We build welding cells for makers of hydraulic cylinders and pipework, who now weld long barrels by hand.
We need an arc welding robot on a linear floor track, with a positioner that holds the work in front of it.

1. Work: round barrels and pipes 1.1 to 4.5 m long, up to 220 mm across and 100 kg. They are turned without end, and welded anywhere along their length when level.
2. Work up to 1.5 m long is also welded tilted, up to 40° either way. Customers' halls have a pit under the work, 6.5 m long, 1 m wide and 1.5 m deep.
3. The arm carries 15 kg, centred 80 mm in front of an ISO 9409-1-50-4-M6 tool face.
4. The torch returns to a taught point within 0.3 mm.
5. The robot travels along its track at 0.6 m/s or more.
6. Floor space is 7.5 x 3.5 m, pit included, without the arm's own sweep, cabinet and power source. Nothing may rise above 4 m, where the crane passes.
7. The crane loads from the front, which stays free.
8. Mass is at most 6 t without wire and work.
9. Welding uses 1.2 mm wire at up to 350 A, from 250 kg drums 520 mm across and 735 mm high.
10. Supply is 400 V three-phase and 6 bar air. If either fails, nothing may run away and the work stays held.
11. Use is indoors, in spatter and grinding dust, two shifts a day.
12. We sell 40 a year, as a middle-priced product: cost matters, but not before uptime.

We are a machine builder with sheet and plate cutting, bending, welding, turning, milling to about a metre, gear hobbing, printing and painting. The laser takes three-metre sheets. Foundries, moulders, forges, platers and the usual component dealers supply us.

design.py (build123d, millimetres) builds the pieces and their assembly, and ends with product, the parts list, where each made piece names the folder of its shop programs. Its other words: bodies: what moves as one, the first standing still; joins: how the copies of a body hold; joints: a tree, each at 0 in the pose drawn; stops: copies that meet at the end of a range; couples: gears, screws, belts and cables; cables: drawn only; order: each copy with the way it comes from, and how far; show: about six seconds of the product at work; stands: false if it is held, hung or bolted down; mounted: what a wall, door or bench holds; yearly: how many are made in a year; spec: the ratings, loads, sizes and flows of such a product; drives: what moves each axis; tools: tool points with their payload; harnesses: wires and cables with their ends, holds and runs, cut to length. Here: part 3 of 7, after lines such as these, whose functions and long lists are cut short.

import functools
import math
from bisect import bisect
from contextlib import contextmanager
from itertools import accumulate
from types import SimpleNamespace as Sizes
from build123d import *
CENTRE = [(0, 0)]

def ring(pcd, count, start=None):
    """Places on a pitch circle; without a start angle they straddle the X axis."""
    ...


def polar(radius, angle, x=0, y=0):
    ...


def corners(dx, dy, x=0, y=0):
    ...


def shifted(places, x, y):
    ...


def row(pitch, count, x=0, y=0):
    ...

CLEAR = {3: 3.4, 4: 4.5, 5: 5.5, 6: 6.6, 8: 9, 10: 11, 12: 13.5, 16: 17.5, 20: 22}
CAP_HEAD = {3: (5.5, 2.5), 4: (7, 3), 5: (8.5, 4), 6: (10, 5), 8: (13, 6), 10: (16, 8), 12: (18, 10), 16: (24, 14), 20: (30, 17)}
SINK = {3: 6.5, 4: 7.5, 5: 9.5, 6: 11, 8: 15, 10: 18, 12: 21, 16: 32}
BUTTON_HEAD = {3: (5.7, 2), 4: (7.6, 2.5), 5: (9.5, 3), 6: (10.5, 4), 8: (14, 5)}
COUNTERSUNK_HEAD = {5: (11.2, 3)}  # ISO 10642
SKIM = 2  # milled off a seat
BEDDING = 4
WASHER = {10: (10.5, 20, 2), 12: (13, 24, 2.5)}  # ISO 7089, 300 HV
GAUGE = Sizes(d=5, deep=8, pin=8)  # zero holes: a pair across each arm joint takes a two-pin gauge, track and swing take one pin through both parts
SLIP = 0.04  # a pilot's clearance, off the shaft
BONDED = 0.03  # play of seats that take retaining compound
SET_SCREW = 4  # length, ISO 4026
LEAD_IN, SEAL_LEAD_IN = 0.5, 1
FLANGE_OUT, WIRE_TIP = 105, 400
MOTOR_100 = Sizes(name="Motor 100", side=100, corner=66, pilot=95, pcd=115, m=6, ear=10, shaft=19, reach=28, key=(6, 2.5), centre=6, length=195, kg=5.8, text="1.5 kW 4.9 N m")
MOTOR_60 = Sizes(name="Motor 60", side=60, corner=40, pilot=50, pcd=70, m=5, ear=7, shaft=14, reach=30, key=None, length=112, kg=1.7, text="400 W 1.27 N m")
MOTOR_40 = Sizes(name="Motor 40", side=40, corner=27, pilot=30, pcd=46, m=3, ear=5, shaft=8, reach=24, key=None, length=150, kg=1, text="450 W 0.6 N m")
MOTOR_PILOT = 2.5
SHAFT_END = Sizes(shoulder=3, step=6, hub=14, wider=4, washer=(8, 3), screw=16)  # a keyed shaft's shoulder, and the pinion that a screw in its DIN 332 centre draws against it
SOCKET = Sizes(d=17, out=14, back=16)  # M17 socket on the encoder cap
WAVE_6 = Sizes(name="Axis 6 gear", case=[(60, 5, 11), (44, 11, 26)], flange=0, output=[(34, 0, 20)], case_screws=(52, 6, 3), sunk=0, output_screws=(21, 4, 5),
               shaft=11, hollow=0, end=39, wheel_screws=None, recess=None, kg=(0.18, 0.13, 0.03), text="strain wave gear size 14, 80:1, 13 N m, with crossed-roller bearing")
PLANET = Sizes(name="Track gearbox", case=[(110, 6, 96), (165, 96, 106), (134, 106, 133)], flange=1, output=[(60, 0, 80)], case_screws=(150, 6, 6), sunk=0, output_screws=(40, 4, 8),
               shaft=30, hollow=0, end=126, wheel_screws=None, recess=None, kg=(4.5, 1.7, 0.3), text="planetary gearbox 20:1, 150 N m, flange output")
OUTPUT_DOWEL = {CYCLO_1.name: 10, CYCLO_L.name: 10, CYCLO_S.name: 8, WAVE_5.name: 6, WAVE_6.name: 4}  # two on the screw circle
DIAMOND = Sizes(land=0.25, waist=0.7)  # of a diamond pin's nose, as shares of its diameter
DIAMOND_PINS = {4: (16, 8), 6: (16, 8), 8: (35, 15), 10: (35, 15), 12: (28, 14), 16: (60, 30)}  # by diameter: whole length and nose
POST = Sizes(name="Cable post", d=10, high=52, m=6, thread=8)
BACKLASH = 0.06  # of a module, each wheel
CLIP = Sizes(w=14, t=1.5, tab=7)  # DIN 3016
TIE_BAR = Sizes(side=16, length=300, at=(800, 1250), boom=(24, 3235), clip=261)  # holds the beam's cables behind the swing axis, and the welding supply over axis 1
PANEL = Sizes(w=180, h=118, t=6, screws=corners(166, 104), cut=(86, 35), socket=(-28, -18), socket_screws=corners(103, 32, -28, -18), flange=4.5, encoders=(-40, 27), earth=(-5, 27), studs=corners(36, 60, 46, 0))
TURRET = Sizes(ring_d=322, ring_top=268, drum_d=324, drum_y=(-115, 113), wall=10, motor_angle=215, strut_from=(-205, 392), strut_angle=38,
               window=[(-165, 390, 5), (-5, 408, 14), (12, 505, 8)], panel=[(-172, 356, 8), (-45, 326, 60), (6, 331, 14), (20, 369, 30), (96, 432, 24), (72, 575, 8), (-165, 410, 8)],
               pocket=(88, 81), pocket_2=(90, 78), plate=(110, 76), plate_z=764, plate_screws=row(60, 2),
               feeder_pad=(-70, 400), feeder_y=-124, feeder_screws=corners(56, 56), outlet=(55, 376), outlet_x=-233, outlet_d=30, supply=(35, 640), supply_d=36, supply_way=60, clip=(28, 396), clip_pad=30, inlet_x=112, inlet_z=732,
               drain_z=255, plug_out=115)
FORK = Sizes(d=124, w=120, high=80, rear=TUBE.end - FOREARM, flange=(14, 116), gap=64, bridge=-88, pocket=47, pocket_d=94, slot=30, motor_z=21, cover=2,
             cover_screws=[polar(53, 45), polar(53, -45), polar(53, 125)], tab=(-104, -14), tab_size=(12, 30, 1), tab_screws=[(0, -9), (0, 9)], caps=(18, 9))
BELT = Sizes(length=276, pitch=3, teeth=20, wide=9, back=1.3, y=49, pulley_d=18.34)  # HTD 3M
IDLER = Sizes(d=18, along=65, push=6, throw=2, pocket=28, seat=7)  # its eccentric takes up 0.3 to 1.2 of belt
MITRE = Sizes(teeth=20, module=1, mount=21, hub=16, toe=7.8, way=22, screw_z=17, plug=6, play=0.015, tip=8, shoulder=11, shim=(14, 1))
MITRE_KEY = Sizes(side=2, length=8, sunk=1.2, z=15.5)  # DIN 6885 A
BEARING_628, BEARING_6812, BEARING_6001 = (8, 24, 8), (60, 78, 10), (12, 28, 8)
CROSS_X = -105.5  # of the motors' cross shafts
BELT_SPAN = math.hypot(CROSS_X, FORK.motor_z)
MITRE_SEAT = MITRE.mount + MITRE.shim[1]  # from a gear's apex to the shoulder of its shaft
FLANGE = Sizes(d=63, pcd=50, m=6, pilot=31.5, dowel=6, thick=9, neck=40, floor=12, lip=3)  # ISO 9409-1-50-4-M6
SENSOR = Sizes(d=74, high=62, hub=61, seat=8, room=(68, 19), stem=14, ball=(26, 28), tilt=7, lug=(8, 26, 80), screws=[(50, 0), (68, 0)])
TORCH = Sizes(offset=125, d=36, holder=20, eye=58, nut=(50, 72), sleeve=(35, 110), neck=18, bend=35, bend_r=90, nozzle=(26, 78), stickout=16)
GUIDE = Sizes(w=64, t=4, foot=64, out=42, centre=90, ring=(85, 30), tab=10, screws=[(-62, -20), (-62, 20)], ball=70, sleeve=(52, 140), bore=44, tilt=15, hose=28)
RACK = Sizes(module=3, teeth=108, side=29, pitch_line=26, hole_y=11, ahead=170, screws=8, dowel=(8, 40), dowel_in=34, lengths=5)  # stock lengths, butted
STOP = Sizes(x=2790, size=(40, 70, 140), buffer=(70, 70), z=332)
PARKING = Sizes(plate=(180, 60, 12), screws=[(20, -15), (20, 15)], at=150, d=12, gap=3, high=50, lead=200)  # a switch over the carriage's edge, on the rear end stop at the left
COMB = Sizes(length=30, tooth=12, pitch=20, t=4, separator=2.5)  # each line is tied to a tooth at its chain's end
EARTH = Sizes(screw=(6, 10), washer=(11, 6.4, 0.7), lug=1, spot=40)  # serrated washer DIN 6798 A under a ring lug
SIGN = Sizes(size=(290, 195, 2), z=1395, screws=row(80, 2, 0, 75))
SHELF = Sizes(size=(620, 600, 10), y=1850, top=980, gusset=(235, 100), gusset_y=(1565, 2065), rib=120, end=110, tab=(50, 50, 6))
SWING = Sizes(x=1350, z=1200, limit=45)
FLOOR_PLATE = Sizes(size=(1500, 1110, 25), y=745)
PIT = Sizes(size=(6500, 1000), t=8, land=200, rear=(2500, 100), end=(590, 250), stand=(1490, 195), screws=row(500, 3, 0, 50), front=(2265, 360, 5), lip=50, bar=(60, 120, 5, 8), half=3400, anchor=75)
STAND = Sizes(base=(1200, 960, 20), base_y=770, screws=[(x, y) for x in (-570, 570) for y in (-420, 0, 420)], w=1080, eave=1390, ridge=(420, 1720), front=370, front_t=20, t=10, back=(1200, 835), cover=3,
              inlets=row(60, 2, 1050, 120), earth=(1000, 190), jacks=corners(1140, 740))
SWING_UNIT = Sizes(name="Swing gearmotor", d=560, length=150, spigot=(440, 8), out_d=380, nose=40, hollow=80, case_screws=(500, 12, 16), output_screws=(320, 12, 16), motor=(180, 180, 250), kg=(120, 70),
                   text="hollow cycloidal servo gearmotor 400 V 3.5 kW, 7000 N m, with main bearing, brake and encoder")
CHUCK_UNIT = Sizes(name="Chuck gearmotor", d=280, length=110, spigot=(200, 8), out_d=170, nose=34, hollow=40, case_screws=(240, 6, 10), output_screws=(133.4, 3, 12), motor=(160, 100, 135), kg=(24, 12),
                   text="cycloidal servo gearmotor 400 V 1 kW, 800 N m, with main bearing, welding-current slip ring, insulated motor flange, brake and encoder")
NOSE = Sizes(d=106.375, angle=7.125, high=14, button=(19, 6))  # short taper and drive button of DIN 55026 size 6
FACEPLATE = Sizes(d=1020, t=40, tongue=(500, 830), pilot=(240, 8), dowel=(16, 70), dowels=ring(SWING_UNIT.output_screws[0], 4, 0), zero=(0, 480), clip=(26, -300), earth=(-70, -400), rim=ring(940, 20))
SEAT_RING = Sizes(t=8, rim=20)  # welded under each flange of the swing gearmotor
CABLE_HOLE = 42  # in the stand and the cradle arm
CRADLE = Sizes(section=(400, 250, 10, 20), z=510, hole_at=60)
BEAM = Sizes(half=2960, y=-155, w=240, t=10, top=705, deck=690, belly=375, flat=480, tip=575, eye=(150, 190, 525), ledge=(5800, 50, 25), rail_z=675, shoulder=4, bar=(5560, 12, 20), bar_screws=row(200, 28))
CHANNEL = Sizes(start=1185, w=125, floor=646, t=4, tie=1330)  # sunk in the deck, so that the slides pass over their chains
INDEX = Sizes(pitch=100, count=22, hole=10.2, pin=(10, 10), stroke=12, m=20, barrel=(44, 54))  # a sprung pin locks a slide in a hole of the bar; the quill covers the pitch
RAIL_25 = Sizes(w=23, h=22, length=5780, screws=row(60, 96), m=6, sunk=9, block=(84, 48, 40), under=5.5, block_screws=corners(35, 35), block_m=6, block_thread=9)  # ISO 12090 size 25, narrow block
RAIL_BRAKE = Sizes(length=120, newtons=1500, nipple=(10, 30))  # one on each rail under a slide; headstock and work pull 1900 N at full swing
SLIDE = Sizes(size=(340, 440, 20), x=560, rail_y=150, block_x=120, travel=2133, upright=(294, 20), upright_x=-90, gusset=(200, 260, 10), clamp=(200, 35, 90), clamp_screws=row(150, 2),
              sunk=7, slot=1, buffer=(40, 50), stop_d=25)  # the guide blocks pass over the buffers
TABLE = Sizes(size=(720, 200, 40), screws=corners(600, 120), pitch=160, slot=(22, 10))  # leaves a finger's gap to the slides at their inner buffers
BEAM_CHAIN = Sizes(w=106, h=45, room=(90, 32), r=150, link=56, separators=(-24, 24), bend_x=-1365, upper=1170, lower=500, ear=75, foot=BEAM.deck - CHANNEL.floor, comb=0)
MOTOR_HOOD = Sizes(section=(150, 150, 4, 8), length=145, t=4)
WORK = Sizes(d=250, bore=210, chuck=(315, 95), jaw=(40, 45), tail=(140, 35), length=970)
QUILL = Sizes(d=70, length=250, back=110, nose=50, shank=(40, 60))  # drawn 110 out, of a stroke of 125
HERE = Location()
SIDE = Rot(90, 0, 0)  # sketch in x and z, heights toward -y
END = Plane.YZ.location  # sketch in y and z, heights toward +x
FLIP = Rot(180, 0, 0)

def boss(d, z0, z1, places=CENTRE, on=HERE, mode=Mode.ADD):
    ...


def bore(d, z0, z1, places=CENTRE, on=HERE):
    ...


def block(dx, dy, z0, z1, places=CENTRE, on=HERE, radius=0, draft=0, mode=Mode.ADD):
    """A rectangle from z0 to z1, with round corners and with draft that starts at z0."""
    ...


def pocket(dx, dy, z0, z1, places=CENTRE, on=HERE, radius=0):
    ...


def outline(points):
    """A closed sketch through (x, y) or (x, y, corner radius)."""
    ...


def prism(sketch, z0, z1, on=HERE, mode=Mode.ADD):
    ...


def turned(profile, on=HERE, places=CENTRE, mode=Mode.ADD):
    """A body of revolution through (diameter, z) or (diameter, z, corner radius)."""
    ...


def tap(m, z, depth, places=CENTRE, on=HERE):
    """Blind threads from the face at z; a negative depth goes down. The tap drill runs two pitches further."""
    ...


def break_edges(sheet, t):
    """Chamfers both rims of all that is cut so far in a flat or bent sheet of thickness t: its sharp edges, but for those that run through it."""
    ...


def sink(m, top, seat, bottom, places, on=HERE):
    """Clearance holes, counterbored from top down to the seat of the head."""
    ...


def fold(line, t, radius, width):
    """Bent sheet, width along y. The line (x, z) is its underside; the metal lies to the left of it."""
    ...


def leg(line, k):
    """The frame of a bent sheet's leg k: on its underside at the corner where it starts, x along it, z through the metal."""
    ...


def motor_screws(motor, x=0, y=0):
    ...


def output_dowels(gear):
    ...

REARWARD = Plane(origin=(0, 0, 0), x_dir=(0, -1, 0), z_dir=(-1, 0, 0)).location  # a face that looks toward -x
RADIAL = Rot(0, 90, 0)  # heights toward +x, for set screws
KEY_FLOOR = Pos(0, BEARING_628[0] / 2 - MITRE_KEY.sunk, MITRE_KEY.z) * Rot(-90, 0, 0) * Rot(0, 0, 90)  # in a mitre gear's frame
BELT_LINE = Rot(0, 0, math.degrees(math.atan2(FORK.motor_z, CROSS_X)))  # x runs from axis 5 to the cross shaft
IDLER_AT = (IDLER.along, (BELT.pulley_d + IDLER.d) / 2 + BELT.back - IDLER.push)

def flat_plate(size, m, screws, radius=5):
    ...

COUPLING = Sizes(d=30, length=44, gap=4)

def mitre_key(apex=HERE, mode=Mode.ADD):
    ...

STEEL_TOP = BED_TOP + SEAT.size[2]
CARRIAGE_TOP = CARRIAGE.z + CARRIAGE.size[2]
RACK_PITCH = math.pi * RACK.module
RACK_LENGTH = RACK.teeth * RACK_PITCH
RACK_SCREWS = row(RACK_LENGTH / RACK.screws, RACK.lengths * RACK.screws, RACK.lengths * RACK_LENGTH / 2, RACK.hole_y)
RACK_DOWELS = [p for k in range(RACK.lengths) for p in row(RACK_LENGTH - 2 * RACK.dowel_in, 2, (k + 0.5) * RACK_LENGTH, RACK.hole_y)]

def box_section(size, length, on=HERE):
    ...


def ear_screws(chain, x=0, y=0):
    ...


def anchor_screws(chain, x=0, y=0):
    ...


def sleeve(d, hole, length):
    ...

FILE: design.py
def make_shelf_gusset():
    length = SHELF.size[0] - SHELF.size[2]
    with BuildPart() as gusset:
        prism(outline([(0, 0), (length, 0), (length, -SHELF.gusset[1]), (0, -SHELF.gusset[0])]), 0, SHELF.size[2])
    return gusset.part


def make_shelf_end():
    with BuildPart() as end:
        block(SHELF.size[1], SHELF.end, 0, SHELF.size[2], [(0, -SHELF.end / 2)])
    return end.part


def make_shelf_rib():
    with BuildPart() as rib:
        block(SHELF.gusset_y[1] - SHELF.gusset_y[0] - SHELF.size[2], SHELF.rib, 0, SHELF.size[2], [((sum(SHELF.gusset_y) - SHELF.size[2]) / 2, -SHELF.rib / 2)])
    return rib.part


def make_drum_tab():
    w, h, t = SHELF.tab
    with BuildPart() as tab:
        prism(outline([(-w / 2, 0), (w / 2, 0), (w / 2, h, 5), (-w / 2, h, 5)]), 0, t)
    return tab.part


# ============================================================================ positioner

STAND_Z = FLOOR_PLATE.size[2] + STAND.base[2]
STAND_IN = STAND.front + STAND.front_t
GABLE = [(STAND.w / 2, STAND.eave), (STAND.ridge[0] / 2, STAND.ridge[1]), (-STAND.ridge[0] / 2, STAND.ridge[1]), (-STAND.w / 2, STAND.eave)]

STAND_ROOF_LINE = [(STAND.w / 2, STAND.eave - 80), *GABLE, (-STAND.w / 2, STAND.eave - 80)]
STAND_BACK_LINE = [(STAND.back[1], STAND.ridge[1]), (STAND.back[1], STAND.eave - 80), (STAND.back[0], STAND_Z + 5)]
STAND_BACK_SCREWS = corners(900, STAND.w - STAND.t, 660)
STAND_SIGN, VALVE = (665, 1055), Sizes(size=(150, 90, 60), at=(740, 1250), screws=row(170, 2), hole=80)
FACEPLATE_Y = STAND_IN - SWING_UNIT.nose - FACEPLATE.t
CRADLE_LENGTH = FACEPLATE_Y - BEAM.y - BEAM.w / 2
BELLY_LINE = [(BEAM.half, BEAM.tip), (BEAM.flat, BEAM.belly), (0, BEAM.belly)]
CHANNEL_LINE = [(s * (CHANNEL.w / 2 + CHANNEL.t), z) for s, z in ((-1, BEAM.deck - BEAM.t), (-1, CHANNEL.floor - CHANNEL.t), (1, CHANNEL.floor - CHANNEL.t), (1, BEAM.deck - BEAM.t))]
CHANNEL_LENGTH = BEAM.half - BEAM.t - CHANNEL.start
CHANNEL_X = CHANNEL.start + CHANNEL_LENGTH / 2
LEDGE_RAIL = BEAM.w / 2 + BEAM.ledge[1] / 2 - SLIDE.rail_y
LEDGE_SHOULDER = (LEDGE_RAIL + RAIL_25.w / 2, BEAM.ledge[1] / 2)
SLIDE_Z = BEAM.rail_z + RAIL_25.block[2] - SLIDE.slot
SLIDE_TOP = SLIDE_Z + SLIDE.size[2]
LEDGE_Z = BEAM.rail_z - BEDDING - BEAM.ledge[2]
BAR_Z = LEDGE_Z + BEAM.ledge[2] / 2
CLAMP_Y = (SLIDE.size[1] - SLIDE.clamp[1]) / 2
BUFFER_REACH = (SLIDE.clamp[0] + SLIDE.buffer[0]) / 2
BUFFER_X, INNER_BUFFER_X = SLIDE.x + SLIDE.travel + BUFFER_REACH, SLIDE.x - BUFFER_REACH
SLIDE_SCREWS = [p for y in (-SLIDE.rail_y, SLIDE.rail_y) for at in row(SLIDE.block_x, 3, 0, y) for p in shifted(RAIL_25.block_screws, *at)]  # block, brake, block
CLAMP_HOLES = shifted(SLIDE.clamp_screws, 0, CLAMP_Y) + shifted(SLIDE.clamp_screws, 0, -CLAMP_Y)
EYE_SCREWS = ring(170, 4)
CHAIN_SHELF = (150, 180, 10)
SHELF_EARTH = (-125, 65)
TIE_BAR_CLIP = Pos(-TIE_BAR.side / 2, 0, TIE_BAR.clip) * REARWARD


def pit_plate(size, pitch, count):
    """Its anchors stand in the middle of its land, which lies toward +y; its paint is sanded"""
    length, reach = size
    return flat_plate((length, reach + PIT.land, PIT.t), 12, row(pitch, count, 0, reach / 2), 0)


def make_rear_pit_plate():
    return pit_plate(PIT.rear, 1100, 3)


def make_end_pit_plate():
    return pit_plate(PIT.end, 400, 2)


def make_stand_pit_plate():
    """Screwed on the floor plate, with room for two of its anchors"""
    y = PIT.rear[1] - PIT.stand[1] / 2
    with BuildPart() as plate:
        add(flat_plate((*PIT.stand, PIT.t), 8, shifted(PIT.screws, 0, y), 0))
        bore(45, 0, PIT.t, row(FLOOR_PLATE.size[0] - 100, 2, 0, PIT.screws[0][1] + y))
    return plate.part


def make_front_pit_plate():
    """Three alike; only the outermost holes take anchors, which also pass through the bar"""
    length, w, _ = PIT.front
    return flat_plate(PIT.front, 12, row(length - 2 * PIT.anchor, 2, 0, (w - PIT.bar[0]) / 2), 0)


def make_pit_bar():
    """Half of the tube that spans the pit, butt-welded to the other at the middle"""
    high = PIT.bar[1]
    with BuildPart() as bar:
        box_section(PIT.bar, PIT.half, END)
        bore(CLEAR[12], -high / 2, high / 2, [(PIT.half - PIT.anchor, 0)])
    return bar.part


def make_floor_plate():
    dx, dy, t = FLOOR_PLATE.size
    with BuildPart() as plate:
        add(flat_plate(FLOOR_PLATE.size, 20, corners(dx - 100, dy - 100) + corners(dx - 100, (dy - 100) / 3), 15))
        bore(20, 0, t, shifted(STAND.screws, 0, STAND.base_y - FLOOR_PLATE.y))
        tap(8, t, -14, shifted(PIT.screws, 0, -dy / 2))
    return plate.part


def make_stand_base():
    with BuildPart() as base:
        add(flat_plate(STAND.base, 20, STAND.screws, 15))
        pocket(800, 560, 0, STAND.base[2], radius=60)
        bore(20, 0, STAND.base[2], STAND.jacks)
    return base.part


def unit_holes(unit, d, t, at=(0, 0)):
    bore(d, 0, t, [at])
    bore(CLEAR[unit.case_screws[2]], 0, t, ring(*unit.case_screws[:2]), Pos(*at) * Rot(0, 0, 90))


def make_stand_ring():
    with BuildPart() as seat:
        boss(SWING_UNIT.d + SEAT_RING.rim, 0, SEAT_RING.t)
        unit_holes(SWING_UNIT, SWING_UNIT.spigot[0] + 2 * BEDDING, SEAT_RING.t)
    return seat.part


def output_holes(d, t):
    bore(d, 0, t)
    bore(CLEAR[SWING_UNIT.output_screws[2]], 0, t, ring(*SWING_UNIT.output_screws[:2]))
    bore(FACEPLATE.dowel[0], 0, t, FACEPLATE.dowels)


def make_faceplate_ring():
    with BuildPart() as seat:
        boss(SWING_UNIT.out_d + SEAT_RING.rim, 0, SEAT_RING.t)
        output_holes(FACEPLATE.pilot[0] + 2 * BEDDING, SEAT_RING.t)
    return seat.part


def ring_bedding(d, pilot):
    """Covers a seat ring's face and lines its bore"""
    turned([(pilot + 2, -BEDDING), (d, -BEDDING), (d, 0), (pilot + 2 * BEDDING, 0), (pilot + 2 * BEDDING, SEAT_RING.t), (pilot, SEAT_RING.t), (pilot, 1 - BEDDING)])


def make_stand_bedding():
    pcd, count, m = SWING_UNIT.case_screws
    with BuildPart() as bedding:
        ring_bedding(SWING_UNIT.d, SWING_UNIT.spigot[0])
        bore(CLEAR[m], -BEDDING, 0, ring(pcd, count))
    return bedding.part


def make_faceplate_bedding():
    pcd, count, m = SWING_UNIT.output_screws
    with BuildPart() as bedding:
        ring_bedding(SWING_UNIT.out_d, FACEPLATE.pilot[0])
        bore(CLEAR[m], -BEDDING, 0, ring(pcd, count) + FACEPLATE.dowels)
    return bedding.part


def make_stand_front():
    with BuildPart() as front:
        prism(outline([(-STAND.w / 2, STAND_Z), (STAND.w / 2, STAND_Z), *[(*p, 30) for p in GABLE]]), 0, STAND.front_t)
        break_edges(front, STAND.front_t)
        unit_holes(SWING_UNIT, SWING_UNIT.out_d + 6, STAND.front_t, (0, SWING.z))
        bore(GAUGE.pin, 0, STAND.front_t, shifted([FACEPLATE.zero], 0, SWING.z))
    return front.part


def make_stand_side():
    with BuildPart() as side:
        prism(outline([(STAND_IN, STAND_Z), (STAND.back[0], STAND_Z), *STAND_BACK_LINE[:0:-1], (STAND_IN, STAND_BACK_LINE[1][1])]), 0, STAND.t)
        bore(4, 0, STAND.t, shifted(SIGN.screws, *STAND_SIGN))
        bore(5, 0, STAND.t, shifted(VALVE.screws, *VALVE.at))
        bore(VALVE.hole, 0, STAND.t, [VALVE.at])
        bore(CABLE_HOLE, 0, STAND.t, STAND.inlets)
        bore(EARTH.screw[0], 0, STAND.t, [STAND.earth])
        tap(4, 0, -12, [(x, -STAND.t / 2) for x, _ in STAND_BACK_SCREWS[:2]], SIDE.inverse() * leg(STAND_BACK_LINE, 1))
    return side.part


def make_tie_bar():
    with BuildPart() as bar:
        block(TIE_BAR.side, TIE_BAR.side, 0, TIE_BAR.length)
        bore(POST.m, -TIE_BAR.side, 0, on=TIE_BAR_CLIP)
    return bar.part


def make_stand_roof():
    with BuildPart() as roof:
        fold(STAND_ROOF_LINE, STAND.t, 2 * STAND.t, STAND.back[1] - STAND_IN)
    return roof.part


def make_stand_cover():
    with BuildPart() as cover:
        fold(STAND_BACK_LINE, STAND.cover, STAND.cover, STAND.w + 6)
        for s in (-1, 1):
            prism(outline([(0, s * STAND.ridge[0] / 2), (STAND.ridge[1] - STAND.eave + 3, s * (STAND.w / 2 + 3)), (0, s * (STAND.w / 2 + 3))]), 0, STAND.cover, leg(STAND_BACK_LINE, 0), Mode.SUBTRACT)
        break_edges(cover, STAND.cover)
        bore(CLEAR[4], 0, STAND.cover, STAND_BACK_SCREWS, leg(STAND_BACK_LINE, 1))
    return cover.part


def make_faceplate():
    with BuildPart() as plate:
        boss(FACEPLATE.d, 0, FACEPLATE.t)
        block(*FACEPLATE.tongue, 0, FACEPLATE.t, [(0, -FACEPLATE.tongue[1] / 2)], radius=20)
        break_edges(plate, FACEPLATE.t)
        output_holes(SWING_UNIT.hollow, FACEPLATE.t)
        bore(GAUGE.pin, 0, FACEPLATE.t, [FACEPLATE.zero])
        bore(16, 0, FACEPLATE.t, FACEPLATE.rim)  # for counterweights and fixtures
        tap(POST.m, FACEPLATE.t, -12, [FACEPLATE.clip, FACEPLATE.earth])
    return plate.part


def make_cradle_arm():
    with BuildPart() as arm:
        box_section(CRADLE.section, CRADLE_LENGTH)
        bore(CABLE_HOLE, -CRADLE.section[1] / 2, CRADLE.section[2] - CRADLE.section[1] / 2, [(0, CRADLE.hole_at)], SIDE)
    return arm.part


def make_beam_side():
    """Half of a web: the laser's table takes three metres"""
    b, (tip, knee, middle) = BEAM, BELLY_LINE
    with BuildPart() as side:
        prism(outline([tip, (*knee, 2 * b.t), middle, (0, b.top), (b.half, b.top)]), 0, b.t)
        bore(b.eye[0], 0, b.t, [(0, b.eye[2])])
        break_edges(side, b.t)
        bore(5, 0, b.t, [(x, b.eye[2] + y) for x, y in EYE_SCREWS if x > 0])
    return side.part


def make_beam_deck():
    length = BEAM.half - BEAM.t
    with BuildPart() as deck:
        block(length, BEAM.w - 2 * BEAM.t, 0, BEAM.t, [(length / 2, 0)])
        pocket(CHANNEL_LENGTH + 20, CHANNEL.w, 0, BEAM.t, [(CHANNEL_X + 10, 0)], radius=5)
        break_edges(deck, BEAM.t)
        bore(6, 0, BEAM.t, anchor_screws(BEAM_CHAIN, BEAM_CHAIN.bend_x - SLIDE.x), Rot(0, 0, 180))
        bore(8, 0, BEAM.t, TABLE.screws[1:3])
        bore(CLEAR[20], 0, BEAM.t, [(length - 50, s * (BEAM.w / 2 - BEAM.t + CHANNEL.w / 2) / 2) for s in (-1, 1)])  # for lifting eyes
    return deck.part


def make_beam_channel():
    with BuildPart() as channel:
        fold(CHANNEL_LINE, CHANNEL.t, CHANNEL.t + 1, CHANNEL_LENGTH)
        pocket(8, 16, CHANNEL.floor - CHANNEL.t, CHANNEL.floor, row(24, 2, 0, CHANNEL_X - CHANNEL.tie))
    return channel.part


def make_beam_belly():
    """Stitch-welded to the webs, 100 in every 200."""
    with BuildPart() as belly:
        fold(BELLY_LINE, BEAM.t, 2 * BEAM.t, BEAM.w + 2 * BEAM.t)
        break_edges(belly, BEAM.t)
    return belly.part


def make_beam_end():
    with BuildPart() as end:
        block(BEAM.w - 2 * BEAM.t, BEAM.deck - BEAM.tip, 0, BEAM.t, [(0, (BEAM.deck + BEAM.tip) / 2)])
        pocket(CHANNEL.w, 2 * (BEAM.deck - CHANNEL.floor), 0, BEAM.t, [(0, BEAM.deck)], radius=CHANNEL.t + 1)
    return end.part


def make_beam_rib():
    high = BEAM.deck - BEAM.t - BEAM.belly
    with BuildPart() as rib:
        block(BEAM.w - 2 * BEAM.t, high, 0, BEAM.t, [(0, BEAM.belly + high / 2)])
        bore(BEAM.eye[0], 0, BEAM.t, [(0, BEAM.eye[2])])
    return rib.part


def make_rail_ledge():
    length, w, t = BEAM.ledge
    with BuildPart() as ledge:
        block(length, w, 0, t)
        bore(RAIL_25.m, 0, t, shifted(RAIL_25.screws, 0, LEDGE_RAIL))
        tap(12, w / 2, -24, row(2 * BUFFER_X, 2, 0, t / 2) + row(2 * INNER_BUFFER_X, 2, 0, t / 2), SIDE)
        tap(5, w / 2, -12, shifted(BEAM.bar_screws, 0, t / 2), SIDE)
    return ledge.part


def make_ledge_bedding():
    """The rail's land and shoulder"""
    y0, y1 = LEDGE_SHOULDER
    with BuildPart() as bedding:
        block(RAIL_25.length, RAIL_25.w + 2 * BEDDING, 0, BEDDING, [(0, LEDGE_RAIL)])
        block(RAIL_25.length, y1 - y0, 0, BEDDING + BEAM.shoulder, [(0, (y0 + y1) / 2)])
        bore(CLEAR[RAIL_25.m], 0, BEDDING, shifted(RAIL_25.screws, 0, LEDGE_RAIL))
    return bedding.part


def make_slide_stop():
    """Steel core of a buffer, drawn against the ledge by its screw."""
    return sleeve(SLIDE.stop_d, CLEAR[12], SLIDE.buffer[1])


def make_clamp_bar():
    length, t, high = BEAM.bar
    with BuildPart() as bar:
        block(length, high, 0, t)
        with Locations(*[(x, y, t) for x, y in BEAM.bar_screws]):
            CounterSinkHole(CLEAR[5] / 2, COUNTERSUNK_HEAD[5][0] / 2, counter_sink_angle=90)
        bore(INDEX.hole, 0, t, [(s * (SLIDE.x + k * INDEX.pitch), 0) for s in (-1, 1) for k in range(INDEX.count)])
    return bar.part


def make_beam_lid():
    with BuildPart() as lid:
        boss(BEAM.eye[1], 0, 2)
        bore(CLEAR[5], 0, 2, EYE_SCREWS)
    return lid.part


def make_beam_table():
    """Takes steadies for short work; their tenons sit in its cross slots."""
    dx, dy, t = TABLE.size
    with BuildPart() as table:
        block(dx, dy, 0, t)
        pocket(TABLE.slot[0], dy, t - TABLE.slot[1], t, row(TABLE.pitch, 4))
        sink(8, t, t - 10, 0, TABLE.screws)
        bore(12, 0, t, [*row(TABLE.pitch, 3, 0, 60), *row(TABLE.pitch, 3, 0, -60)])
    return table.part


def make_slide_plate():
    dx, dy, t = SLIDE.size
    with BuildPart() as plate:
        block(dx, dy, 0, t, radius=10)
        break_edges(plate, t)
        pocket(dx + 40, RAIL_25.block[1] + 4, 0, SLIDE.slot, [(0, -SLIDE.rail_y), (0, SLIDE.rail_y)])
        sink(RAIL_25.block_m, t, t - SLIDE.sunk, 0, SLIDE_SCREWS)
        bore(CLEAR[8], 0, t, CLAMP_HOLES)
        bore(CLEAR[12], 0, t, [(0, -SLIDE.rail_y), (0, SLIDE.rail_y)])  # for the brakes' air
    return plate.part


def make_upright():
    (w, t), high = SLIDE.upright, SWING.z - SLIDE_TOP
    with BuildPart() as upright:
        prism(outline([(-w / 2 + 40, 0), (w / 2 - 40, 0), (w / 2, high), (-w / 2, high)]), 0, t)
        boss(w, 0, t, [(0, high)])
        unit_holes(CHUCK_UNIT, CHUCK_UNIT.spigot[0], t, (0, high))
        bore(CHUCK_UNIT.d + 2, 0, SKIM, [(0, high)])
    return upright.part


def make_upright_gusset():
    w, h, t = SLIDE.gusset
    with BuildPart() as gusset:
        prism(outline([(0, 0), (w, 0), (w, 20), (20, h), (0, h)]), 0, t)
    return gusset.part


def make_chain_shelf():
    dx, dy, t = CHAIN_SHELF
    with BuildPart() as shelf:
        block(dx, dy, 0, t, [(SLIDE.upright_x - dx / 2, 0)])
        bore(6, 0, t, ear_screws(BEAM_CHAIN, BEAM_CHAIN.bend_x))
        bore(EARTH.screw[0], 0, t, [SHELF_EARTH])
    return shelf.part


def make_clamp_block():
    dx, dy, high = SLIDE.clamp
    with BuildPart() as part:
        block(dx, dy, -high, 0)
        tap(8, 0, -18, SLIDE.clamp_screws)
        bore(INDEX.m, -dy / 2, dy / 2, [(0, BAR_Z - SLIDE_Z)], SIDE)
    return part.part


def make_motor_hood():
    half = MOTOR_HOOD.section[0] / 2
    with BuildPart() as hood:
        box_section(MOTOR_HOOD.section, MOTOR_HOOD.length)
        bore(CLEAR[5], -half, half, [(0, 15)], SIDE)
    return hood.part


def make_hood_end():
    with BuildPart() as end:
        block(*MOTOR_HOOD.section[:2], 0, MOTOR_HOOD.t, radius=MOTOR_HOOD.section[3])
    return end.part

# ============================================================================ standard parts and bought units


def hexagon(across, z0, z1, mode=Mode.ADD):
    prism(outline(ring(across / math.cos(math.pi / 6), 6, 0)), z0, z1, mode=mode)


def make_cap_screw(m, length):
    d, key = CAP_HEAD[m]
    with BuildPart() as screw:
        turned([(0, -length), (m - 0.8, -length), (m, 0.4 - length), (m, 0), (d, 0), (d, 0.9 * m), (d - 0.2 * m, m), (0, m)])
        hexagon(key, 0.45 * m, m, Mode.SUBTRACT)
    return screw.part


def make_button_screw(m, length):
    d, key = BUTTON_HEAD[m]
    with BuildPart() as screw:
        turned([(0, -length), (m - 0.8, -length), (m, 0.4 - length), (m, 0), (d, 0), (d, 0.08 * m), (0.9 * d, 0.22 * m), (0.5 * d, 0.52 * m), (0, 0.52 * m)])
        hexagon(key, 0.15 * m, m, Mode.SUBTRACT)
    return screw.part


def make_countersunk_screw(m, length):
    d, key = COUNTERSUNK_HEAD[m]
    with BuildPart() as screw:
        turned([(0, -length), (m - 0.8, -length), (m, 0.4 - length), (m, (m - d) / 2), (d, 0), (0, 0)])
        hexagon(key, -0.4 * m, 0, Mode.SUBTRACT)
    return screw.part


def make_hexagon_screw(length):
    with BuildPart() as screw:
        boss(20, -length, 0)
        hexagon(30, 0, 12.5)
    return screw.part


def make_washer(m):
    hole, d, t = WASHER[m]
    return sleeve(d, hole, t)


def make_lock_nut(m=20, flats=30, high=18):
    with BuildPart() as nut:
        hexagon(flats, 0, high)
        bore(m, 0, high)
    return nut.part


def make_set_screw(m, length=SET_SCREW):
    with BuildPart() as screw:
        boss(m, -length, 0)
        hexagon(m / 2, -0.4 * length, 0, Mode.SUBTRACT)
    return screw.part


def make_grease_plug():
    """Set with thread sealant."""
    return make_set_screw(10, 10)


def make_o_ring(inside, cord):
    with BuildPart() as seal:
        Torus((inside + cord) / 2, cord / 2)
    return seal.part


def make_earth_stud():
    return make_cap_screw(*EARTH.screw)


def make_earth_lock_washer():
    outer, hole, t = EARTH.washer
    with BuildPart() as washer:  # drawn pressed flat, without its teeth
        boss(outer, 0, t)
        bore(hole, 0, t)
    return washer.part


def make_dowel(d, length):
    with BuildPart() as pin:
        boss(d, 0, length)
        chamfer(pin.edges().filter_by(GeomType.CIRCLE), min(0.6, d / 10))
    return pin.part


def make_diamond_pin(d):
    """Ground to one diameter; the nose bears on two lands, at +y and -y, and has room along x."""
    (length, nose), land, waist, lead = DIAMOND_PINS[d], DIAMOND.land * d / 2, DIAMOND.waist * d / 2, min(LEAD_IN, d / 10)
    with BuildPart() as pin:
        boss(d - SLIP, 0, nose)
        chamfer(pin.edges().sort_by(Axis.Z)[0], lead)
        prism(outline([(waist, 0), (land, d / 2), (-land, d / 2), (-waist, 0), (-land, -d / 2), (land, -d / 2)]), 0, nose, mode=Mode.INTERSECT)
        boss(d - SLIP, nose, length)
        chamfer(pin.edges().sort_by(Axis.Z)[-1], lead)
    return pin.part


def make_pillar(across, high, m, stud, tapped=0):
    with BuildPart() as pillar:
        hexagon(across, 0, high)
        boss(m, -stud, 0)
        if tapped:
            bore(m, high - tapped, high)
    return pillar.part


def clip_eye(d):
    return Pos(0, -d / 2 - CLIP.t - CLIP.tab, d / 2 + CLIP.t) * END


def make_cable_clip(d):
    reach = 2 * CLIP.tab + CLIP.t + d / 2
    with BuildPart() as clip:
        block(CLIP.w, reach, 0, 2 * CLIP.t, [(0, CLIP.tab - reach / 2)])
        boss(d + 2 * CLIP.t, -CLIP.w / 2, CLIP.w / 2, on=clip_eye(d))
        bore(d, -CLIP.w, CLIP.w, on=clip_eye(d))
        bore(CLEAR[POST.m], 0, 2 * CLIP.t)
    return clip.part


def make_buffer(d, high):
    with BuildPart() as buffer:
        turned([(0, -16), (10, -16), (10, 0), (d, 0), (d, high, 6), (0, high)])
    return buffer.part


def make_slide_buffer():
    d, high = SLIDE.buffer
    return sleeve(d, SLIDE.stop_d + 0.1, high)


PARKING_TIP = CARRIAGE_TOP + PARKING.gap - STEEL_TOP - STOP.size[2]


def make_parking_switch():
    """With its lock nut; the origin lies under its bracket."""
    t = PARKING.plate[2]
    with BuildPart() as switch:
        boss(PARKING.d, PARKING_TIP, PARKING.high)
        hexagon(17, t, t + 4)
    return switch.part


def make_grommet(d, inside, t, bead=0.8):
    """Its bead snaps behind a hole of d in a wall of t; without a bore it is a blanking cap."""
    nose = [(d + 2 * bead, t), (d + 2 * bead, t + 1)] if bead else []
    with BuildPart() as grommet:
        turned([(inside, -3), (d + 8, -3, 2), (d + 8, 0), (d, 0), (d, t), *nose, (d - 1, t + 3), (inside or d - 3, t + 3), *([] if inside else [(d - 3, 0), (0, 0)])])
    return grommet.part


def make_cover_cap(d):
    """Silicone, 0.4 over the size of its hole, and flush with the cover's inside."""
    with BuildPart() as plug:
        turned([(0, -FORK.cover), (d - 0.4, -FORK.cover), (d + 0.4, LEAD_IN - FORK.cover), (d + 0.4, 0), (d + 4, 0), (d + 4, 1.5, 1), (0, 1.5)])
    return plug.part


def make_supply_bush():
    """Rubber, 0.6 over the size of its bore in the turret's wall."""
    return make_grommet(TURRET.supply_d + 0.6, 29, PANEL.t, bead=0)


def make_guide_ring():
    """Opens on a hinge, and the sleeve is in two halves, so that the hose package is laid in; both are drawn shut, in one piece"""
    (d, w), reach = GUIDE.ring, 10 - GUIDE.screws[0][0]
    with BuildPart() as holder:
        turned([(0, -w / 2), (d, -w / 2, 6), (d, w / 2, 6), (0, w / 2)])
        block(reach, GUIDE.w - 8, -GUIDE.tab, 0, [(-reach / 2, 0)], radius=5)
        Sphere(GUIDE.ball / 2 + 0.15, mode=Mode.SUBTRACT)
        bore(6, -GUIDE.tab, 0, GUIDE.screws)
    return holder.part


def make_guide_sleeve():
    d, length = GUIDE.sleeve
    with BuildPart() as guide:
        Sphere(GUIDE.ball / 2)
        boss(d, 0, length)
        boss(d + 4, length - 10, length)
        bore(GUIDE.ball, -GUIDE.ball, -GUIDE.ball / 3)
        bore(GUIDE.bore, -GUIDE.ball, length)
    return guide.part


def make_lip_seal(stage):
    d, w, shaft = stage.seal[0] + 0.2, stage.seal[1], stage.tube[0]  # DIN 3760 gives the jacket this oversize
    with BuildPart() as seal:
        turned([(shaft, 0), (shaft + 3, 0), (shaft + 3, w - 2), (d - 3, w - 2), (d - 3, 0), (d, 0), (d, w), (shaft + 1, w), (shaft, 2)])
    return seal.part


def make_bearing_ring(size, outer):
    d, outside, w = size
    race, ball = d + 0.36 * (outside - d), 0.25 * (outside - d)
    gap = 0.02 * outer
    with BuildPart() as part:
        turned([(outside if outer else d, 0), (race + 2 * gap, 0), (race + 2 * gap, w / 4 - gap), (race + ball + 2 * gap, w / 4 - gap), (race + ball + 2 * gap, 3 * w / 4 + gap),
                (race + 2 * gap, 3 * w / 4 + gap), (race + 2 * gap, w), (outside if outer else d, w)])
    return part.part


def motor_splits(motor):
    """Where the stator ends and where the brake ends."""
    return round(0.58 * motor.length), motor.length - 2 * SOCKET.back


def motor_barrel(motor, z0, z1, less=0):
    prism(outline(ring((motor.side - less) / math.cos(math.pi / 8), 8)), z0, z1)


def make_motor_stator(motor):
    end = motor_splits(motor)[0]
    with BuildPart() as stator:
        block(motor.side, motor.side, 0, motor.ear)
        boss(2 * motor.corner, 0, motor.ear, mode=Mode.INTERSECT)
        motor_barrel(motor, motor.ear, end)
        boss(motor.pilot - SLIP, -MOTOR_PILOT, 0)
        bore(motor.shaft + 0.1, -MOTOR_PILOT, end)
        if motor.key:
            bore(motor.shaft + SHAFT_END.step + 0.1, -MOTOR_PILOT, 2 * motor.ear)
        if motor is MOTOR_40:
            bore(MITRE.shoulder + 0.1, -MOTOR_PILOT, 2 * motor.ear)
        bore(motor.side / 2 + 1, 2 * motor.ear - 0.05, end - motor.ear + 0.05)
        bore(CLEAR[motor.m], 0, motor.ear, motor_screws(motor))
    return stator.part


def make_motor_rotor(motor):
    end, brake = motor_splits(motor)
    with BuildPart() as rotor:
        boss(motor.shaft, -motor.reach, brake + 12)
        chamfer(rotor.edges().sort_by(Axis.Z)[0], LEAD_IN)
        boss(motor.side / 2, 2 * motor.ear, end - motor.ear)
        boss(0.7 * motor.side, end + 1, end + 5)  # brake disc
        boss(0.5 * motor.side, brake + 10, brake + 12)  # code disc
        if motor.key:
            depth = motor.shaft / 2 + motor.key[1]
            block(depth, motor.key[0] - SLIP, 1 - motor.reach, 21 - motor.reach, [(depth / 2, 0)])
            boss(motor.shaft + SHAFT_END.step, -SHAFT_END.shoulder, 2 * motor.ear)
            bore(motor.centre, -motor.reach, SHAFT_END.screw - motor.reach)
        if motor is MOTOR_40:
            apex = FORK.rear - CROSS_X
            boss(MITRE.shoulder, apex + MITRE_SEAT, 2 * motor.ear)
            mitre_key(Pos(0, 0, apex))
    return rotor.part


def make_motor_brake(motor):
    end, brake = motor_splits(motor)
    with BuildPart() as part:
        motor_barrel(motor, end, brake, 2)
        bore(0.7 * motor.side + 2, end, end + 5.3)
        bore(motor.shaft + 2, end, brake)
    return part.part


def motor_socket(motor):
    """The mouth of the socket: on the end of the slim wrist motors, on the -x side of the others."""
    if motor is MOTOR_40:
        return Pos(0, 0, motor.length + SOCKET.out)
    return Pos(-motor.side / 2 - SOCKET.out, 0, motor.length - SOCKET.back) * Rot(0, -90, 0)


def make_motor_encoder(motor):
    brake = motor_splits(motor)[1]
    with BuildPart() as encoder:
        motor_barrel(motor, brake, motor.length)
        chamfer(encoder.edges().group_by(Axis.Z)[-1], motor.side / 30)
        bore(0.5 * motor.side + 4, brake, brake + 14)
        boss(SOCKET.d, -SOCKET.out - 1, 0, on=motor_socket(motor))
    return encoder.part


def pilot_play(d):
    return SLIP if d <= 100 else 4 * SLIP


def races(gear):
    """Heights of the main bearing and of the input's bearing."""
    return (gear.case[0][1] + gear.output[-1][2]) / 2, gear.output[-1][2] + 3


def make_reducer_case(gear):
    (main, small), (core, _, end), length = races(gear), gear.output[-1], gear.case[-1][2]
    (_, z0, z1), (pcd, count, m) = gear.case[gear.flange], gear.case_screws
    with BuildPart() as case:
        for d, start, stop in gear.case:
            boss(d - pilot_play(d), start, stop)
        bore(core - pilot_play(core) + 0.1, 0, end + 0.5)
        bore(core + 2.6, main - 2.03, main + 2.03)
        bore(gear.shaft + 0.08, 0, length)
        bore(gear.shaft + 4.1, small - 1.03, small + 1.03)
        sink(m, z0, z0 + gear.sunk, z1, ring(pcd, count)) if gear.sunk else bore(CLEAR[m], z0, z1, ring(pcd, count))
        if gear is PLANET:
            bore(MOTOR_100.pilot, length - 4, length)
            bore(MOTOR_100.m, length - 14, length, motor_screws(MOTOR_100))
    return case.part


def output_depth(gear):
    return min(2.5 * gear.output_screws[2], gear.output[0][2])


def make_reducer_output(gear):
    main, (pcd, count, m) = races(gear)[0], gear.output_screws
    with BuildPart() as output:
        for d, start, stop in gear.output:
            boss(d - pilot_play(d), start, stop)
        chamfer(output.edges().sort_by(Axis.Z)[0], LEAD_IN)
        boss(gear.output[-1][0] + 2.5, main - 2, main + 2)
        bore(gear.shaft + 0.6, 6, gear.end)
        bore(m, 0, output_depth(gear), ring(pcd, count))
        if gear.hollow:
            bore(gear.hollow, 0, gear.end)
            bore(gear.recess[0], 0, gear.recess[1])
        if gear.name in OUTPUT_DOWEL:
            bore(OUTPUT_DOWEL[gear.name], 0, min(16, output_depth(gear)), output_dowels(gear))
    return output.part


def make_reducer_input(gear):
    small = races(gear)[1]
    with BuildPart() as shaft:
        boss(gear.shaft - SLIP * bool(gear.wheel_screws), 7, gear.end)
        boss(gear.shaft + 4, small - 1, small + 1)
        if gear.hollow:
            bore(gear.hollow, 0, gear.end)
        if gear.wheel_screws:
            bore(gear.wheel_screws[2], gear.end - 10, gear.end, ring(*gear.wheel_screws[:2]))
        if gear is PLANET:
            bore(MOTOR_100.shaft, gear.end - 33, gear.end)
            pocket(12.3, MOTOR_100.key[0], gear.end - 33, gear.end, [(6.15, 0)])
        if gear is WAVE_6:
            apex = Pos(0, 0, gear.end + MITRE_SEAT) * Rot(0, 180, 0)
            boss(BEARING_628[0], MITRE.tip, MITRE_SEAT, on=apex)
            mitre_key(apex)
    return shaft.part


def make_coupling():
    half = COUPLING.length / 2
    with BuildPart() as coupling:
        turned([(MOTOR_60.shaft, half), (COUPLING.d, half), (COUPLING.d, 8), (COUPLING.d - 4, 8), (COUPLING.d - 4, -8), (COUPLING.d, -8), (COUPLING.d, -half), (BEARING_6001[0], -half),
                (BEARING_6001[0], 0), (MOTOR_60.shaft, 0)])
    return coupling.part


def make_mitre_gear():
    """The origin is the apex of the pitch cone. The curved Zerol teeth are drawn straight"""
    r, d, slant = MITRE.module * MITRE.teeth / 2, BEARING_628[0] + MITRE.play, math.sqrt(0.5)
    flank = ((-1.25, -0.93), (0, -0.7), (1, -0.27), (1, 0.27), (0, 0.7), (-1.25, 0.93))
    unit = [polar((r + h * slant) / (r - h * slant), k * 360 / MITRE.teeth + math.degrees(w / (r + h * slant))) for k in range(MITRE.teeth) for h, w in flank]
    with BuildPart() as gear:
        toe, heel = ([Vector(x, y, 1) * (k * 2 * r / (1 + math.hypot(x, y))) for x, y in unit] for k in (0.7, 1))
        nose, back = Vector(0, 0, MITRE.toe), Vector(0, 0, r + 3)
        faces = []
        for a, b, c, e in zip(toe, toe[1:] + toe[:1], heel[1:] + heel[:1], heel):
            faces += [Face(Wire.make_polygon(points)) for points in ((a, b, c, e), (b, a, nose), (e, c, back))]
        add(Solid(Shell(faces)))
        boss(MITRE.hub, r, MITRE.mount)
        bore(d, 0, MITRE.mount)
        pocket(MITRE_KEY.side, 2, 0, MITRE.mount, [(0, d / 2)])
        bore(3, 0, MITRE.hub, on=Pos(0, 0, MITRE.screw_z) * RADIAL)
    return gear.part


def make_mitre_shim():
    """A pack of rings, notched to pass the key; drawn as one, at its nominal thickness"""
    (d, t), hole = MITRE.shim, BEARING_628[0] + 0.1
    with BuildPart() as shim:
        add(sleeve(d, hole, t))
        pocket(MITRE_KEY.side + 0.2, 2, 0, t, [(0, hole / 2)])
    return shim.part


def make_mitre_key():
    with BuildPart() as key:
        mitre_key(KEY_FLOOR.inverse())
    return key.part


def make_pulley():
    with BuildPart() as pulley:
        boss(BELT.pulley_d, 0, BELT.wide)
        bore(1.9, 0, BELT.wide, ring(BELT.pulley_d - 0.6, BELT.teeth))
        boss(12, FORK.pocket - BELT.y, 0)
        boss(BELT.pulley_d + 4, -1, -0.2)
        bore(BEARING_628[0] + BONDED, FORK.pocket - BELT.y, BELT.wide)
        bore(3, 0, BELT.pulley_d, on=Pos(0, 0, BELT.wide / 2) * RADIAL)
    return pulley.part


def belt_outline(out):
    """Round both pulleys and under the tension roller, at a distance out from the belt's inner face."""
    r, reach = BELT.pulley_d / 2 + out, (BELT.pulley_d + IDLER.d) / 2 + BELT.back
    a, b = (math.degrees(math.atan2(IDLER_AT[1], IDLER_AT[0] - x) + s * math.acos(reach / math.dist(IDLER_AT, (x, 0)))) for x, s in ((0, 1), (BELT_SPAN, -1)))
    with BuildSketch() as plan:
        with BuildLine():
            arcs = [ThreePointArc(*[polar(r, angle) for angle in (270, 180, a)]),
                    ThreePointArc(*[polar(r - reach, angle, *IDLER_AT) for angle in (a, 90, b)]),
                    ThreePointArc(*[polar(r, angle, BELT_SPAN) for angle in (b, 0, 270)])]
            for first, second in zip(arcs, arcs[1:] + arcs[:1]):
                Line(first @ 1, second @ 0)
        make_face()
    return plan.sketch


def make_belt():
    with BuildPart() as belt:  # without its teeth
        prism(belt_outline(BELT.back), 0, BELT.wide, BELT_LINE)
        prism(belt_outline(0), 0, BELT.wide, BELT_LINE, Mode.SUBTRACT)
    return belt.part


ROLLER_Z = (BELT.y - FORK.pocket - 0.5, BELT.y - FORK.pocket + BELT.wide + 0.2)


def roller_hub(play):
    """The eccentric hub with its ball race."""
    d, middle, top = 12 + play, sum(ROLLER_Z) / 2, ROLLER_Z[1] + 0.8
    return [(0, 0), (d, 0), (d, middle - 2 - play), (d + 2, middle - 2 - play), (d + 2, middle + 2 + play), (d, middle + 2 + play), (d, top), (0, top)]


def make_tension_roller():
    """The origin is its screw."""
    with BuildPart() as hub:
        turned(roller_hub(0), places=[(-IDLER.throw, 0)])
        sink(4, ROLLER_Z[1] + 1, IDLER.seat, 0, CENTRE)
    return hub.part


def make_tension_roller_ring():
    low, high = ROLLER_Z
    with BuildPart() as part:
        turned([(0, low), (IDLER.d, low), (IDLER.d, high), (IDLER.d + 3, high), (IDLER.d + 3, high + 0.8), (0, high + 0.8)])
        turned(roller_hub(SLIP), mode=Mode.SUBTRACT)
    return part.part

def rail_section(rail, gap=0):
    w, h = rail.w / 2 + gap, rail.h
    side = [(w, 0), (w, 0.35 * h), (w - 0.15 * h, 0.5 * h), (w - 0.15 * h, 0.6 * h), (w, 0.75 * h), (w, h + gap)]
    return outline(side + [(-y, z) for y, z in side[::-1]])


def make_rail(rail):
    with BuildPart() as part:
        prism(rail_section(rail), -rail.length / 2, rail.length / 2, END)
        sink(rail.m, rail.h, rail.h - rail.sunk, 0, rail.screws)
    return part.part


def make_guide_block(rail):
    length, w, top = rail.block
    with BuildPart() as part:
        block(length, w, rail.under, top)
        prism(rail_section(rail, 0.04), -length, length, END, Mode.SUBTRACT)
        bore(rail.block_m, top - rail.block_thread, top, rail.block_screws)
    return part.part


def make_rail_brake():
    """Springs close its jaws on the rail's flanks, and air opens them. Drawn shut, in one piece"""
    (_, w, top), (d, high), length = RAIL_25.block, RAIL_BRAKE.nipple, RAIL_BRAKE.length
    with BuildPart() as brake:
        block(length, w, RAIL_25.under, top, radius=3)
        prism(rail_section(RAIL_25), -length, length, END, Mode.SUBTRACT)
        boss(d, top, top + high)
        bore(RAIL_25.block_m, top - RAIL_25.block_thread, top, RAIL_25.block_screws)
    return brake.part


def make_rack():
    """The butted stock lengths are drawn as one"""
    m, lean, line = RACK.module, math.tan(math.radians(20)), RACK.pitch_line
    half = RACK_PITCH / 4 - BACKLASH * m / 2
    tooth = [(-half - 1.25 * m * lean, line - 1.25 * m), (m * lean - half, line + m), (half - m * lean, line + m), (half + 1.25 * m * lean, line - 1.25 * m)]
    length, count = RACK.lengths * RACK_LENGTH, RACK.lengths * RACK.teeth
    with BuildPart() as rack:
        prism(outline([(0, 0), (0, line - 1.25 * m), *[((k + 0.5) * RACK_PITCH + x, y) for k in range(count) for x, y in tooth], (length, line - 1.25 * m), (length, 0)]), 0, RACK.side)
        sink(8, RACK.side, RACK.side - 9, 0, RACK_SCREWS)
        bore(RACK.dowel[0], 0, RACK.side, RACK_DOWELS)
    return rack.part


def comb(chain, x, z):
    count = 2 * ((chain.room[0] - COMB.tooth) // (2 * COMB.pitch)) + 1
    block(COMB.length, COMB.tooth, z, z + COMB.t, [(x + COMB.length / 2, y) for y, _ in row(COMB.pitch, count)])


def make_energy_chain(chain):
    """The bend's centre stands above the origin, both runs point to +x. Drawn as it lies, in one piece"""
    r, h, (wide, high) = chain.r, chain.h, chain.room

    def band(half, more=0):
        return outline([(chain.lower + more, -half), (chain.lower + more, half), (half - r, half, r - half - 0.5), (half - r, 2 * r - half, r - half - 0.5), (chain.upper + more, 2 * r - half),
                        (chain.upper + more, 2 * r + half), (-r - half, 2 * r + half, r + half - 0.5), (-r - half, -half, r + half - 0.5)])

    joints = [Pos(x, 0, z) for z, run in ((0, chain.lower), (2 * r, chain.upper)) for x in range(10, run - 45, chain.link)]
    joints += [Pos(0, 0, r) * Rot(0, a, 0) * Pos(0, 0, -r) for a in range(25, 170, 26)]
    with BuildPart() as part:
        prism(band(h / 2), -chain.w / 2, chain.w / 2, SIDE)
        block(36, 2 * chain.ear + 18, 2 * r - h / 2, 2 * r - h / 2 + 4, [(chain.upper - 20, 0)])
        prism(band(high / 2, 1), -wide / 2, wide / 2, SIDE, Mode.SUBTRACT)
        with Locations(*[at * Pos(0, y, 0) for at in joints[::2] for y in chain.separators]):
            Box(12, COMB.separator, high + 2)
        comb(chain, chain.upper, 2 * r - high / 2 - COMB.t)
        with Locations(*[at * Pos(0, s * chain.w / 2, 0) for at in joints for s in (-1, 1)]):
            Box(3, 6, h + 2, mode=Mode.SUBTRACT)
        bore(CLEAR[6], r, 3 * r, ear_screws(chain))
    return part.part


def make_chain_anchor(chain):
    """The fixed end's bracket, in the chain's frame. The pins on which the last link hinges between its cheeks are left out"""
    at, low, top = [(chain.lower - 20, 0)], -chain.h / 2, chain.h / 2 + 1
    with BuildPart() as part:
        block(36, chain.w + 9, low + min(chain.foot, 6), top + 4, at)
        block(36, 2 * chain.ear + 18, low + chain.foot, low + chain.foot + 4, at)
        pocket(36, chain.w + 1, 2 * low, top, at)
        if chain.comb:
            tongue = chain.comb - COMB.length
            block(tongue + 4, chain.room[0], top, top + COMB.t, [(chain.lower + tongue / 2 - 2, 0)])
            comb(chain, chain.lower + tongue, top)
        bore(CLEAR[6], 2 * low, 2 * top, anchor_screws(chain))
    return part.part


def unit_socket(unit):
    return Pos(0, unit.d / 2 + SOCKET.out, unit.length / 2) * Rot(-90, 0, 0)


WORK_TERMINAL = Rot(0, 0, 25) * unit_socket(CHUCK_UNIT)  # the brush of the slip ring


def unit_spigot(size, high, z=0):
    d = size - pilot_play(size)
    turned([(0, z), (d, z), (d, z + 1 - high), (d - 2, z - high), (0, z - high)])


def make_gearmotor_case(unit):
    offset, side, length = unit.motor
    pcd, count, m = unit.case_screws
    with BuildPart() as case:
        boss(unit.d, 0, unit.length)
        unit_spigot(*unit.spigot)
        block(side, side, unit.length, unit.length + length, [(offset, 0)], radius=side / 6)
        if unit is CHUCK_UNIT:
            neck = MOTOR_HOOD.section[0] - 2 * MOTOR_HOOD.section[2]
            block(neck - 0.6, neck, 10, unit.length + 30, [(offset, 0)], radius=8)
            for s in (-1, 1):
                bore(5, s * neck / 2, s * (neck / 2 - 12), [(offset, unit.length + 15)], SIDE)
            boss(30, -SOCKET.out - 3, 0, on=WORK_TERMINAL)
        boss(SOCKET.d, -SOCKET.out - 3, 0, on=unit_socket(unit))
        bore(unit.out_d + 0.1, -unit.spigot[1], unit.length - 19.95)
        bore(unit.out_d + 20.1, 39.95, 60.05)
        bore(unit.hollow, 0, unit.length)
        bore(m, 0, 2 * m, ring(pcd, count))
    return case.part


def short_taper(play, on, mode):
    """The spindle nose, standing on its face."""
    d, high = NOSE.d + play, NOSE.high + 25 * play
    turned([(0, 0), (d, 0), (d - 2 * high * math.tan(math.radians(NOSE.angle)), high), (0, high)], on, mode=mode)
    boss(NOSE.button[0] + play, 0, NOSE.button[1] + 25 * play, [(CHUCK_UNIT.output_screws[0] / 2, 0)], on, mode)


def make_gearmotor_output(unit):
    pcd, count, m = unit.output_screws
    with BuildPart() as output:
        boss(unit.out_d, -unit.nose, unit.length - 20)
        boss(unit.out_d + 20, 40, 60)
        if unit is CHUCK_UNIT:
            short_taper(0, Pos(0, 0, -unit.nose) * FLIP, Mode.ADD)
        else:
            unit_spigot(*FACEPLATE.pilot, -unit.nose)
            bore(FACEPLATE.dowel[0], -unit.nose, 22 - unit.nose, FACEPLATE.dowels)
        bore(unit.hollow, -2 * unit.nose, unit.length)
        bore(m, -unit.nose, 2 * m - unit.nose, ring(pcd, count))
    return output.part


def make_chuck():
    (d, high), (wide, jaw) = WORK.chuck, WORK.jaw
    with BuildPart() as chuck:
        turned([(90, 0), (d, 0), (d, high, 3), (90, high)])
        for a in (0, 120, 240):
            block(wide, wide, high - 10, high + jaw, [((WORK.d + wide) / 2, 0)], Rot(0, 0, a))
        short_taper(SLIP, HERE, Mode.SUBTRACT)
        sink(12, high, 20, 0, ring(*CHUCK_UNIT.output_screws[:2]))
    return chuck.part


WORK_END = 2 * (SLIDE.x - SLIDE.upright_x - SKIM) - CHUCK_UNIT.nose - WORK.chuck[1] - WORK.length  # from the tailstock's flange


def quill_barrel(play, z0, z1, mode):
    boss(QUILL.d + play, z0, z1, mode=mode)
    block(QUILL.d / 2 + 4 + play, 10 + play, z0, z1, [(QUILL.d / 4 + 2, 0)], mode=mode)  # its key


def centre_shank(play, mode):
    (d, length), z = QUILL.shank, QUILL.nose - WORK_END
    boss(d + play, z - 1, z + length + play, mode=mode)
    boss(d + 10 + play, z + 20 - play, z + 40 + play, mode=mode)  # its bearings


def make_tailstock():
    (d, reach), (pcd, count, m) = WORK.tail, CHUCK_UNIT.case_screws
    with BuildPart() as tail:
        turned([(0, 230), (d, 230, 6), (d, 25), (CHUCK_UNIT.d, 25), (CHUCK_UNIT.d, 0), (d, 0), (d, -reach), (0, -reach)])
        unit_spigot(*CHUCK_UNIT.spigot)
        quill_barrel(2 * SLIP, -reach, QUILL.nose - WORK_END + QUILL.length + QUILL.back, Mode.SUBTRACT)
        bore(m, 0, 2 * m, ring(pcd, count))
    return tail.part


def make_tailstock_quill():
    with BuildPart() as quill:
        quill_barrel(0, QUILL.nose - WORK_END, QUILL.nose - WORK_END + QUILL.length, Mode.ADD)
        centre_shank(SLIP, Mode.SUBTRACT)
    return quill.part


def make_live_centre():
    with BuildPart() as centre:
        turned([(0, QUILL.nose - 1), (66, QUILL.nose - 1), (66, 35), (0, -20)], Pos(0, 0, -WORK_END))
        centre_shank(0, Mode.ADD)
    return centre.part


def make_workpiece():
    """A hydraulic cylinder's barrel, with its bottom and a centre hole."""
    with BuildPart() as work:
        turned([(WORK.bore, 0), (WORK.d, 0), (WORK.d, WORK.length, 20), (24, WORK.length), (0, WORK.length - 20), (0, WORK.length - 50), (WORK.bore, WORK.length - 50)])
    return work.part


PLUNGER_Z = SLIDE.size[1] / 2 - BEAM.w / 2 - BEAM.ledge[1] - BEAM.bar[1]  # from the bar to the clamp block's front


def make_index_plunger():
    """The origin lies on the bar's face."""
    d, length = INDEX.barrel
    with BuildPart() as body:
        turned([(0, 1), (INDEX.m, 1), (INDEX.m, PLUNGER_Z), (d, PLUNGER_Z), (d, PLUNGER_Z + length, 4), (0, PLUNGER_Z + length)])
        bore(INDEX.pin[0] + SLIP, 0, PLUNGER_Z + length)
        bore(d / 2 + 2 * SLIP, PLUNGER_Z + 10, PLUNGER_Z + 20 + INDEX.stroke)
    return body.part


def make_clamp_knob():
    (d, deep), top = INDEX.pin, PLUNGER_Z + INDEX.barrel[1] + 1
    with BuildPart() as knob:
        turned([(0, -deep), (d - 2, -deep), (d, 1 - deep), (d, top), (20, top), (20, top + 8), (36, top + 12), (36, top + 24, 4), (0, top + 24)])
        boss(INDEX.barrel[0] / 2, PLUNGER_Z + 10, PLUNGER_Z + 20)
    return knob.part


def make_collision_sensor():
    """The hub, which alone is screwed to the tool flange."""
    s, pilot = SENSOR, FLANGE.pilot - SLIP
    with BuildPart() as hub:
        turned([(0, -4), (pilot, -4), (pilot, 0), (s.hub, 0), (s.hub, s.seat), (s.stem, s.seat), (s.stem, s.ball[1]), (0, s.ball[1])])
        with Locations((0, 0, s.ball[1])):
            Sphere(s.ball[0] / 2)
        bore(CLEAR[FLANGE.m], 0, s.seat, ring(FLANGE.pcd, 4))
        bore(FLANGE.dowel + SLIP, 0, 7, [(FLANGE.pcd / 2, 0)])
    return hub.part


def make_collision_sensor_head():
    """Carries the torch. Springs hold it in its seat on the hub; a crash tilts it and opens the contact."""
    s, (z0, z1, reach) = SENSOR, SENSOR.lug
    with BuildPart() as head:
        turned([(0, z0), (s.d, z0), (s.d, s.high - 14), (s.d - 4, s.high - 14), (s.d - 4, s.high, 3), (0, s.high)])
        block(reach, 26, z0, z1, [(reach / 2, 0)], radius=4)
        bore(s.room[0], z0, s.room[1])
        with Locations((0, 0, s.ball[1])):
            Sphere(s.ball[0] / 2 + SLIP, mode=Mode.SUBTRACT)
        bore(SINK[FLANGE.m], z0, s.high, ring(FLANGE.pcd, 4))
        bore(6, z0, z1, s.screws)
    return head.part


TORCH_SEAT = SENSOR.lug[1] + TORCH.holder
TORCH_KNEE = WIRE_TIP - TORCH.offset / math.tan(math.radians(TORCH.bend))
TIP = Pos(0, 0, WIRE_TIP) * Rot(0, -TORCH.bend, 0)


def make_torch_body():
    d, length = TORCH.sleeve
    with BuildPart() as body:
        turned([(0, -length), (d - 3, -length), (d, 30 - length), (d, 10), (TORCH.d, 12), (TORCH.d, TORCH_SEAT), (0, TORCH_SEAT)], places=[(TORCH.offset, 0)])
    return body.part
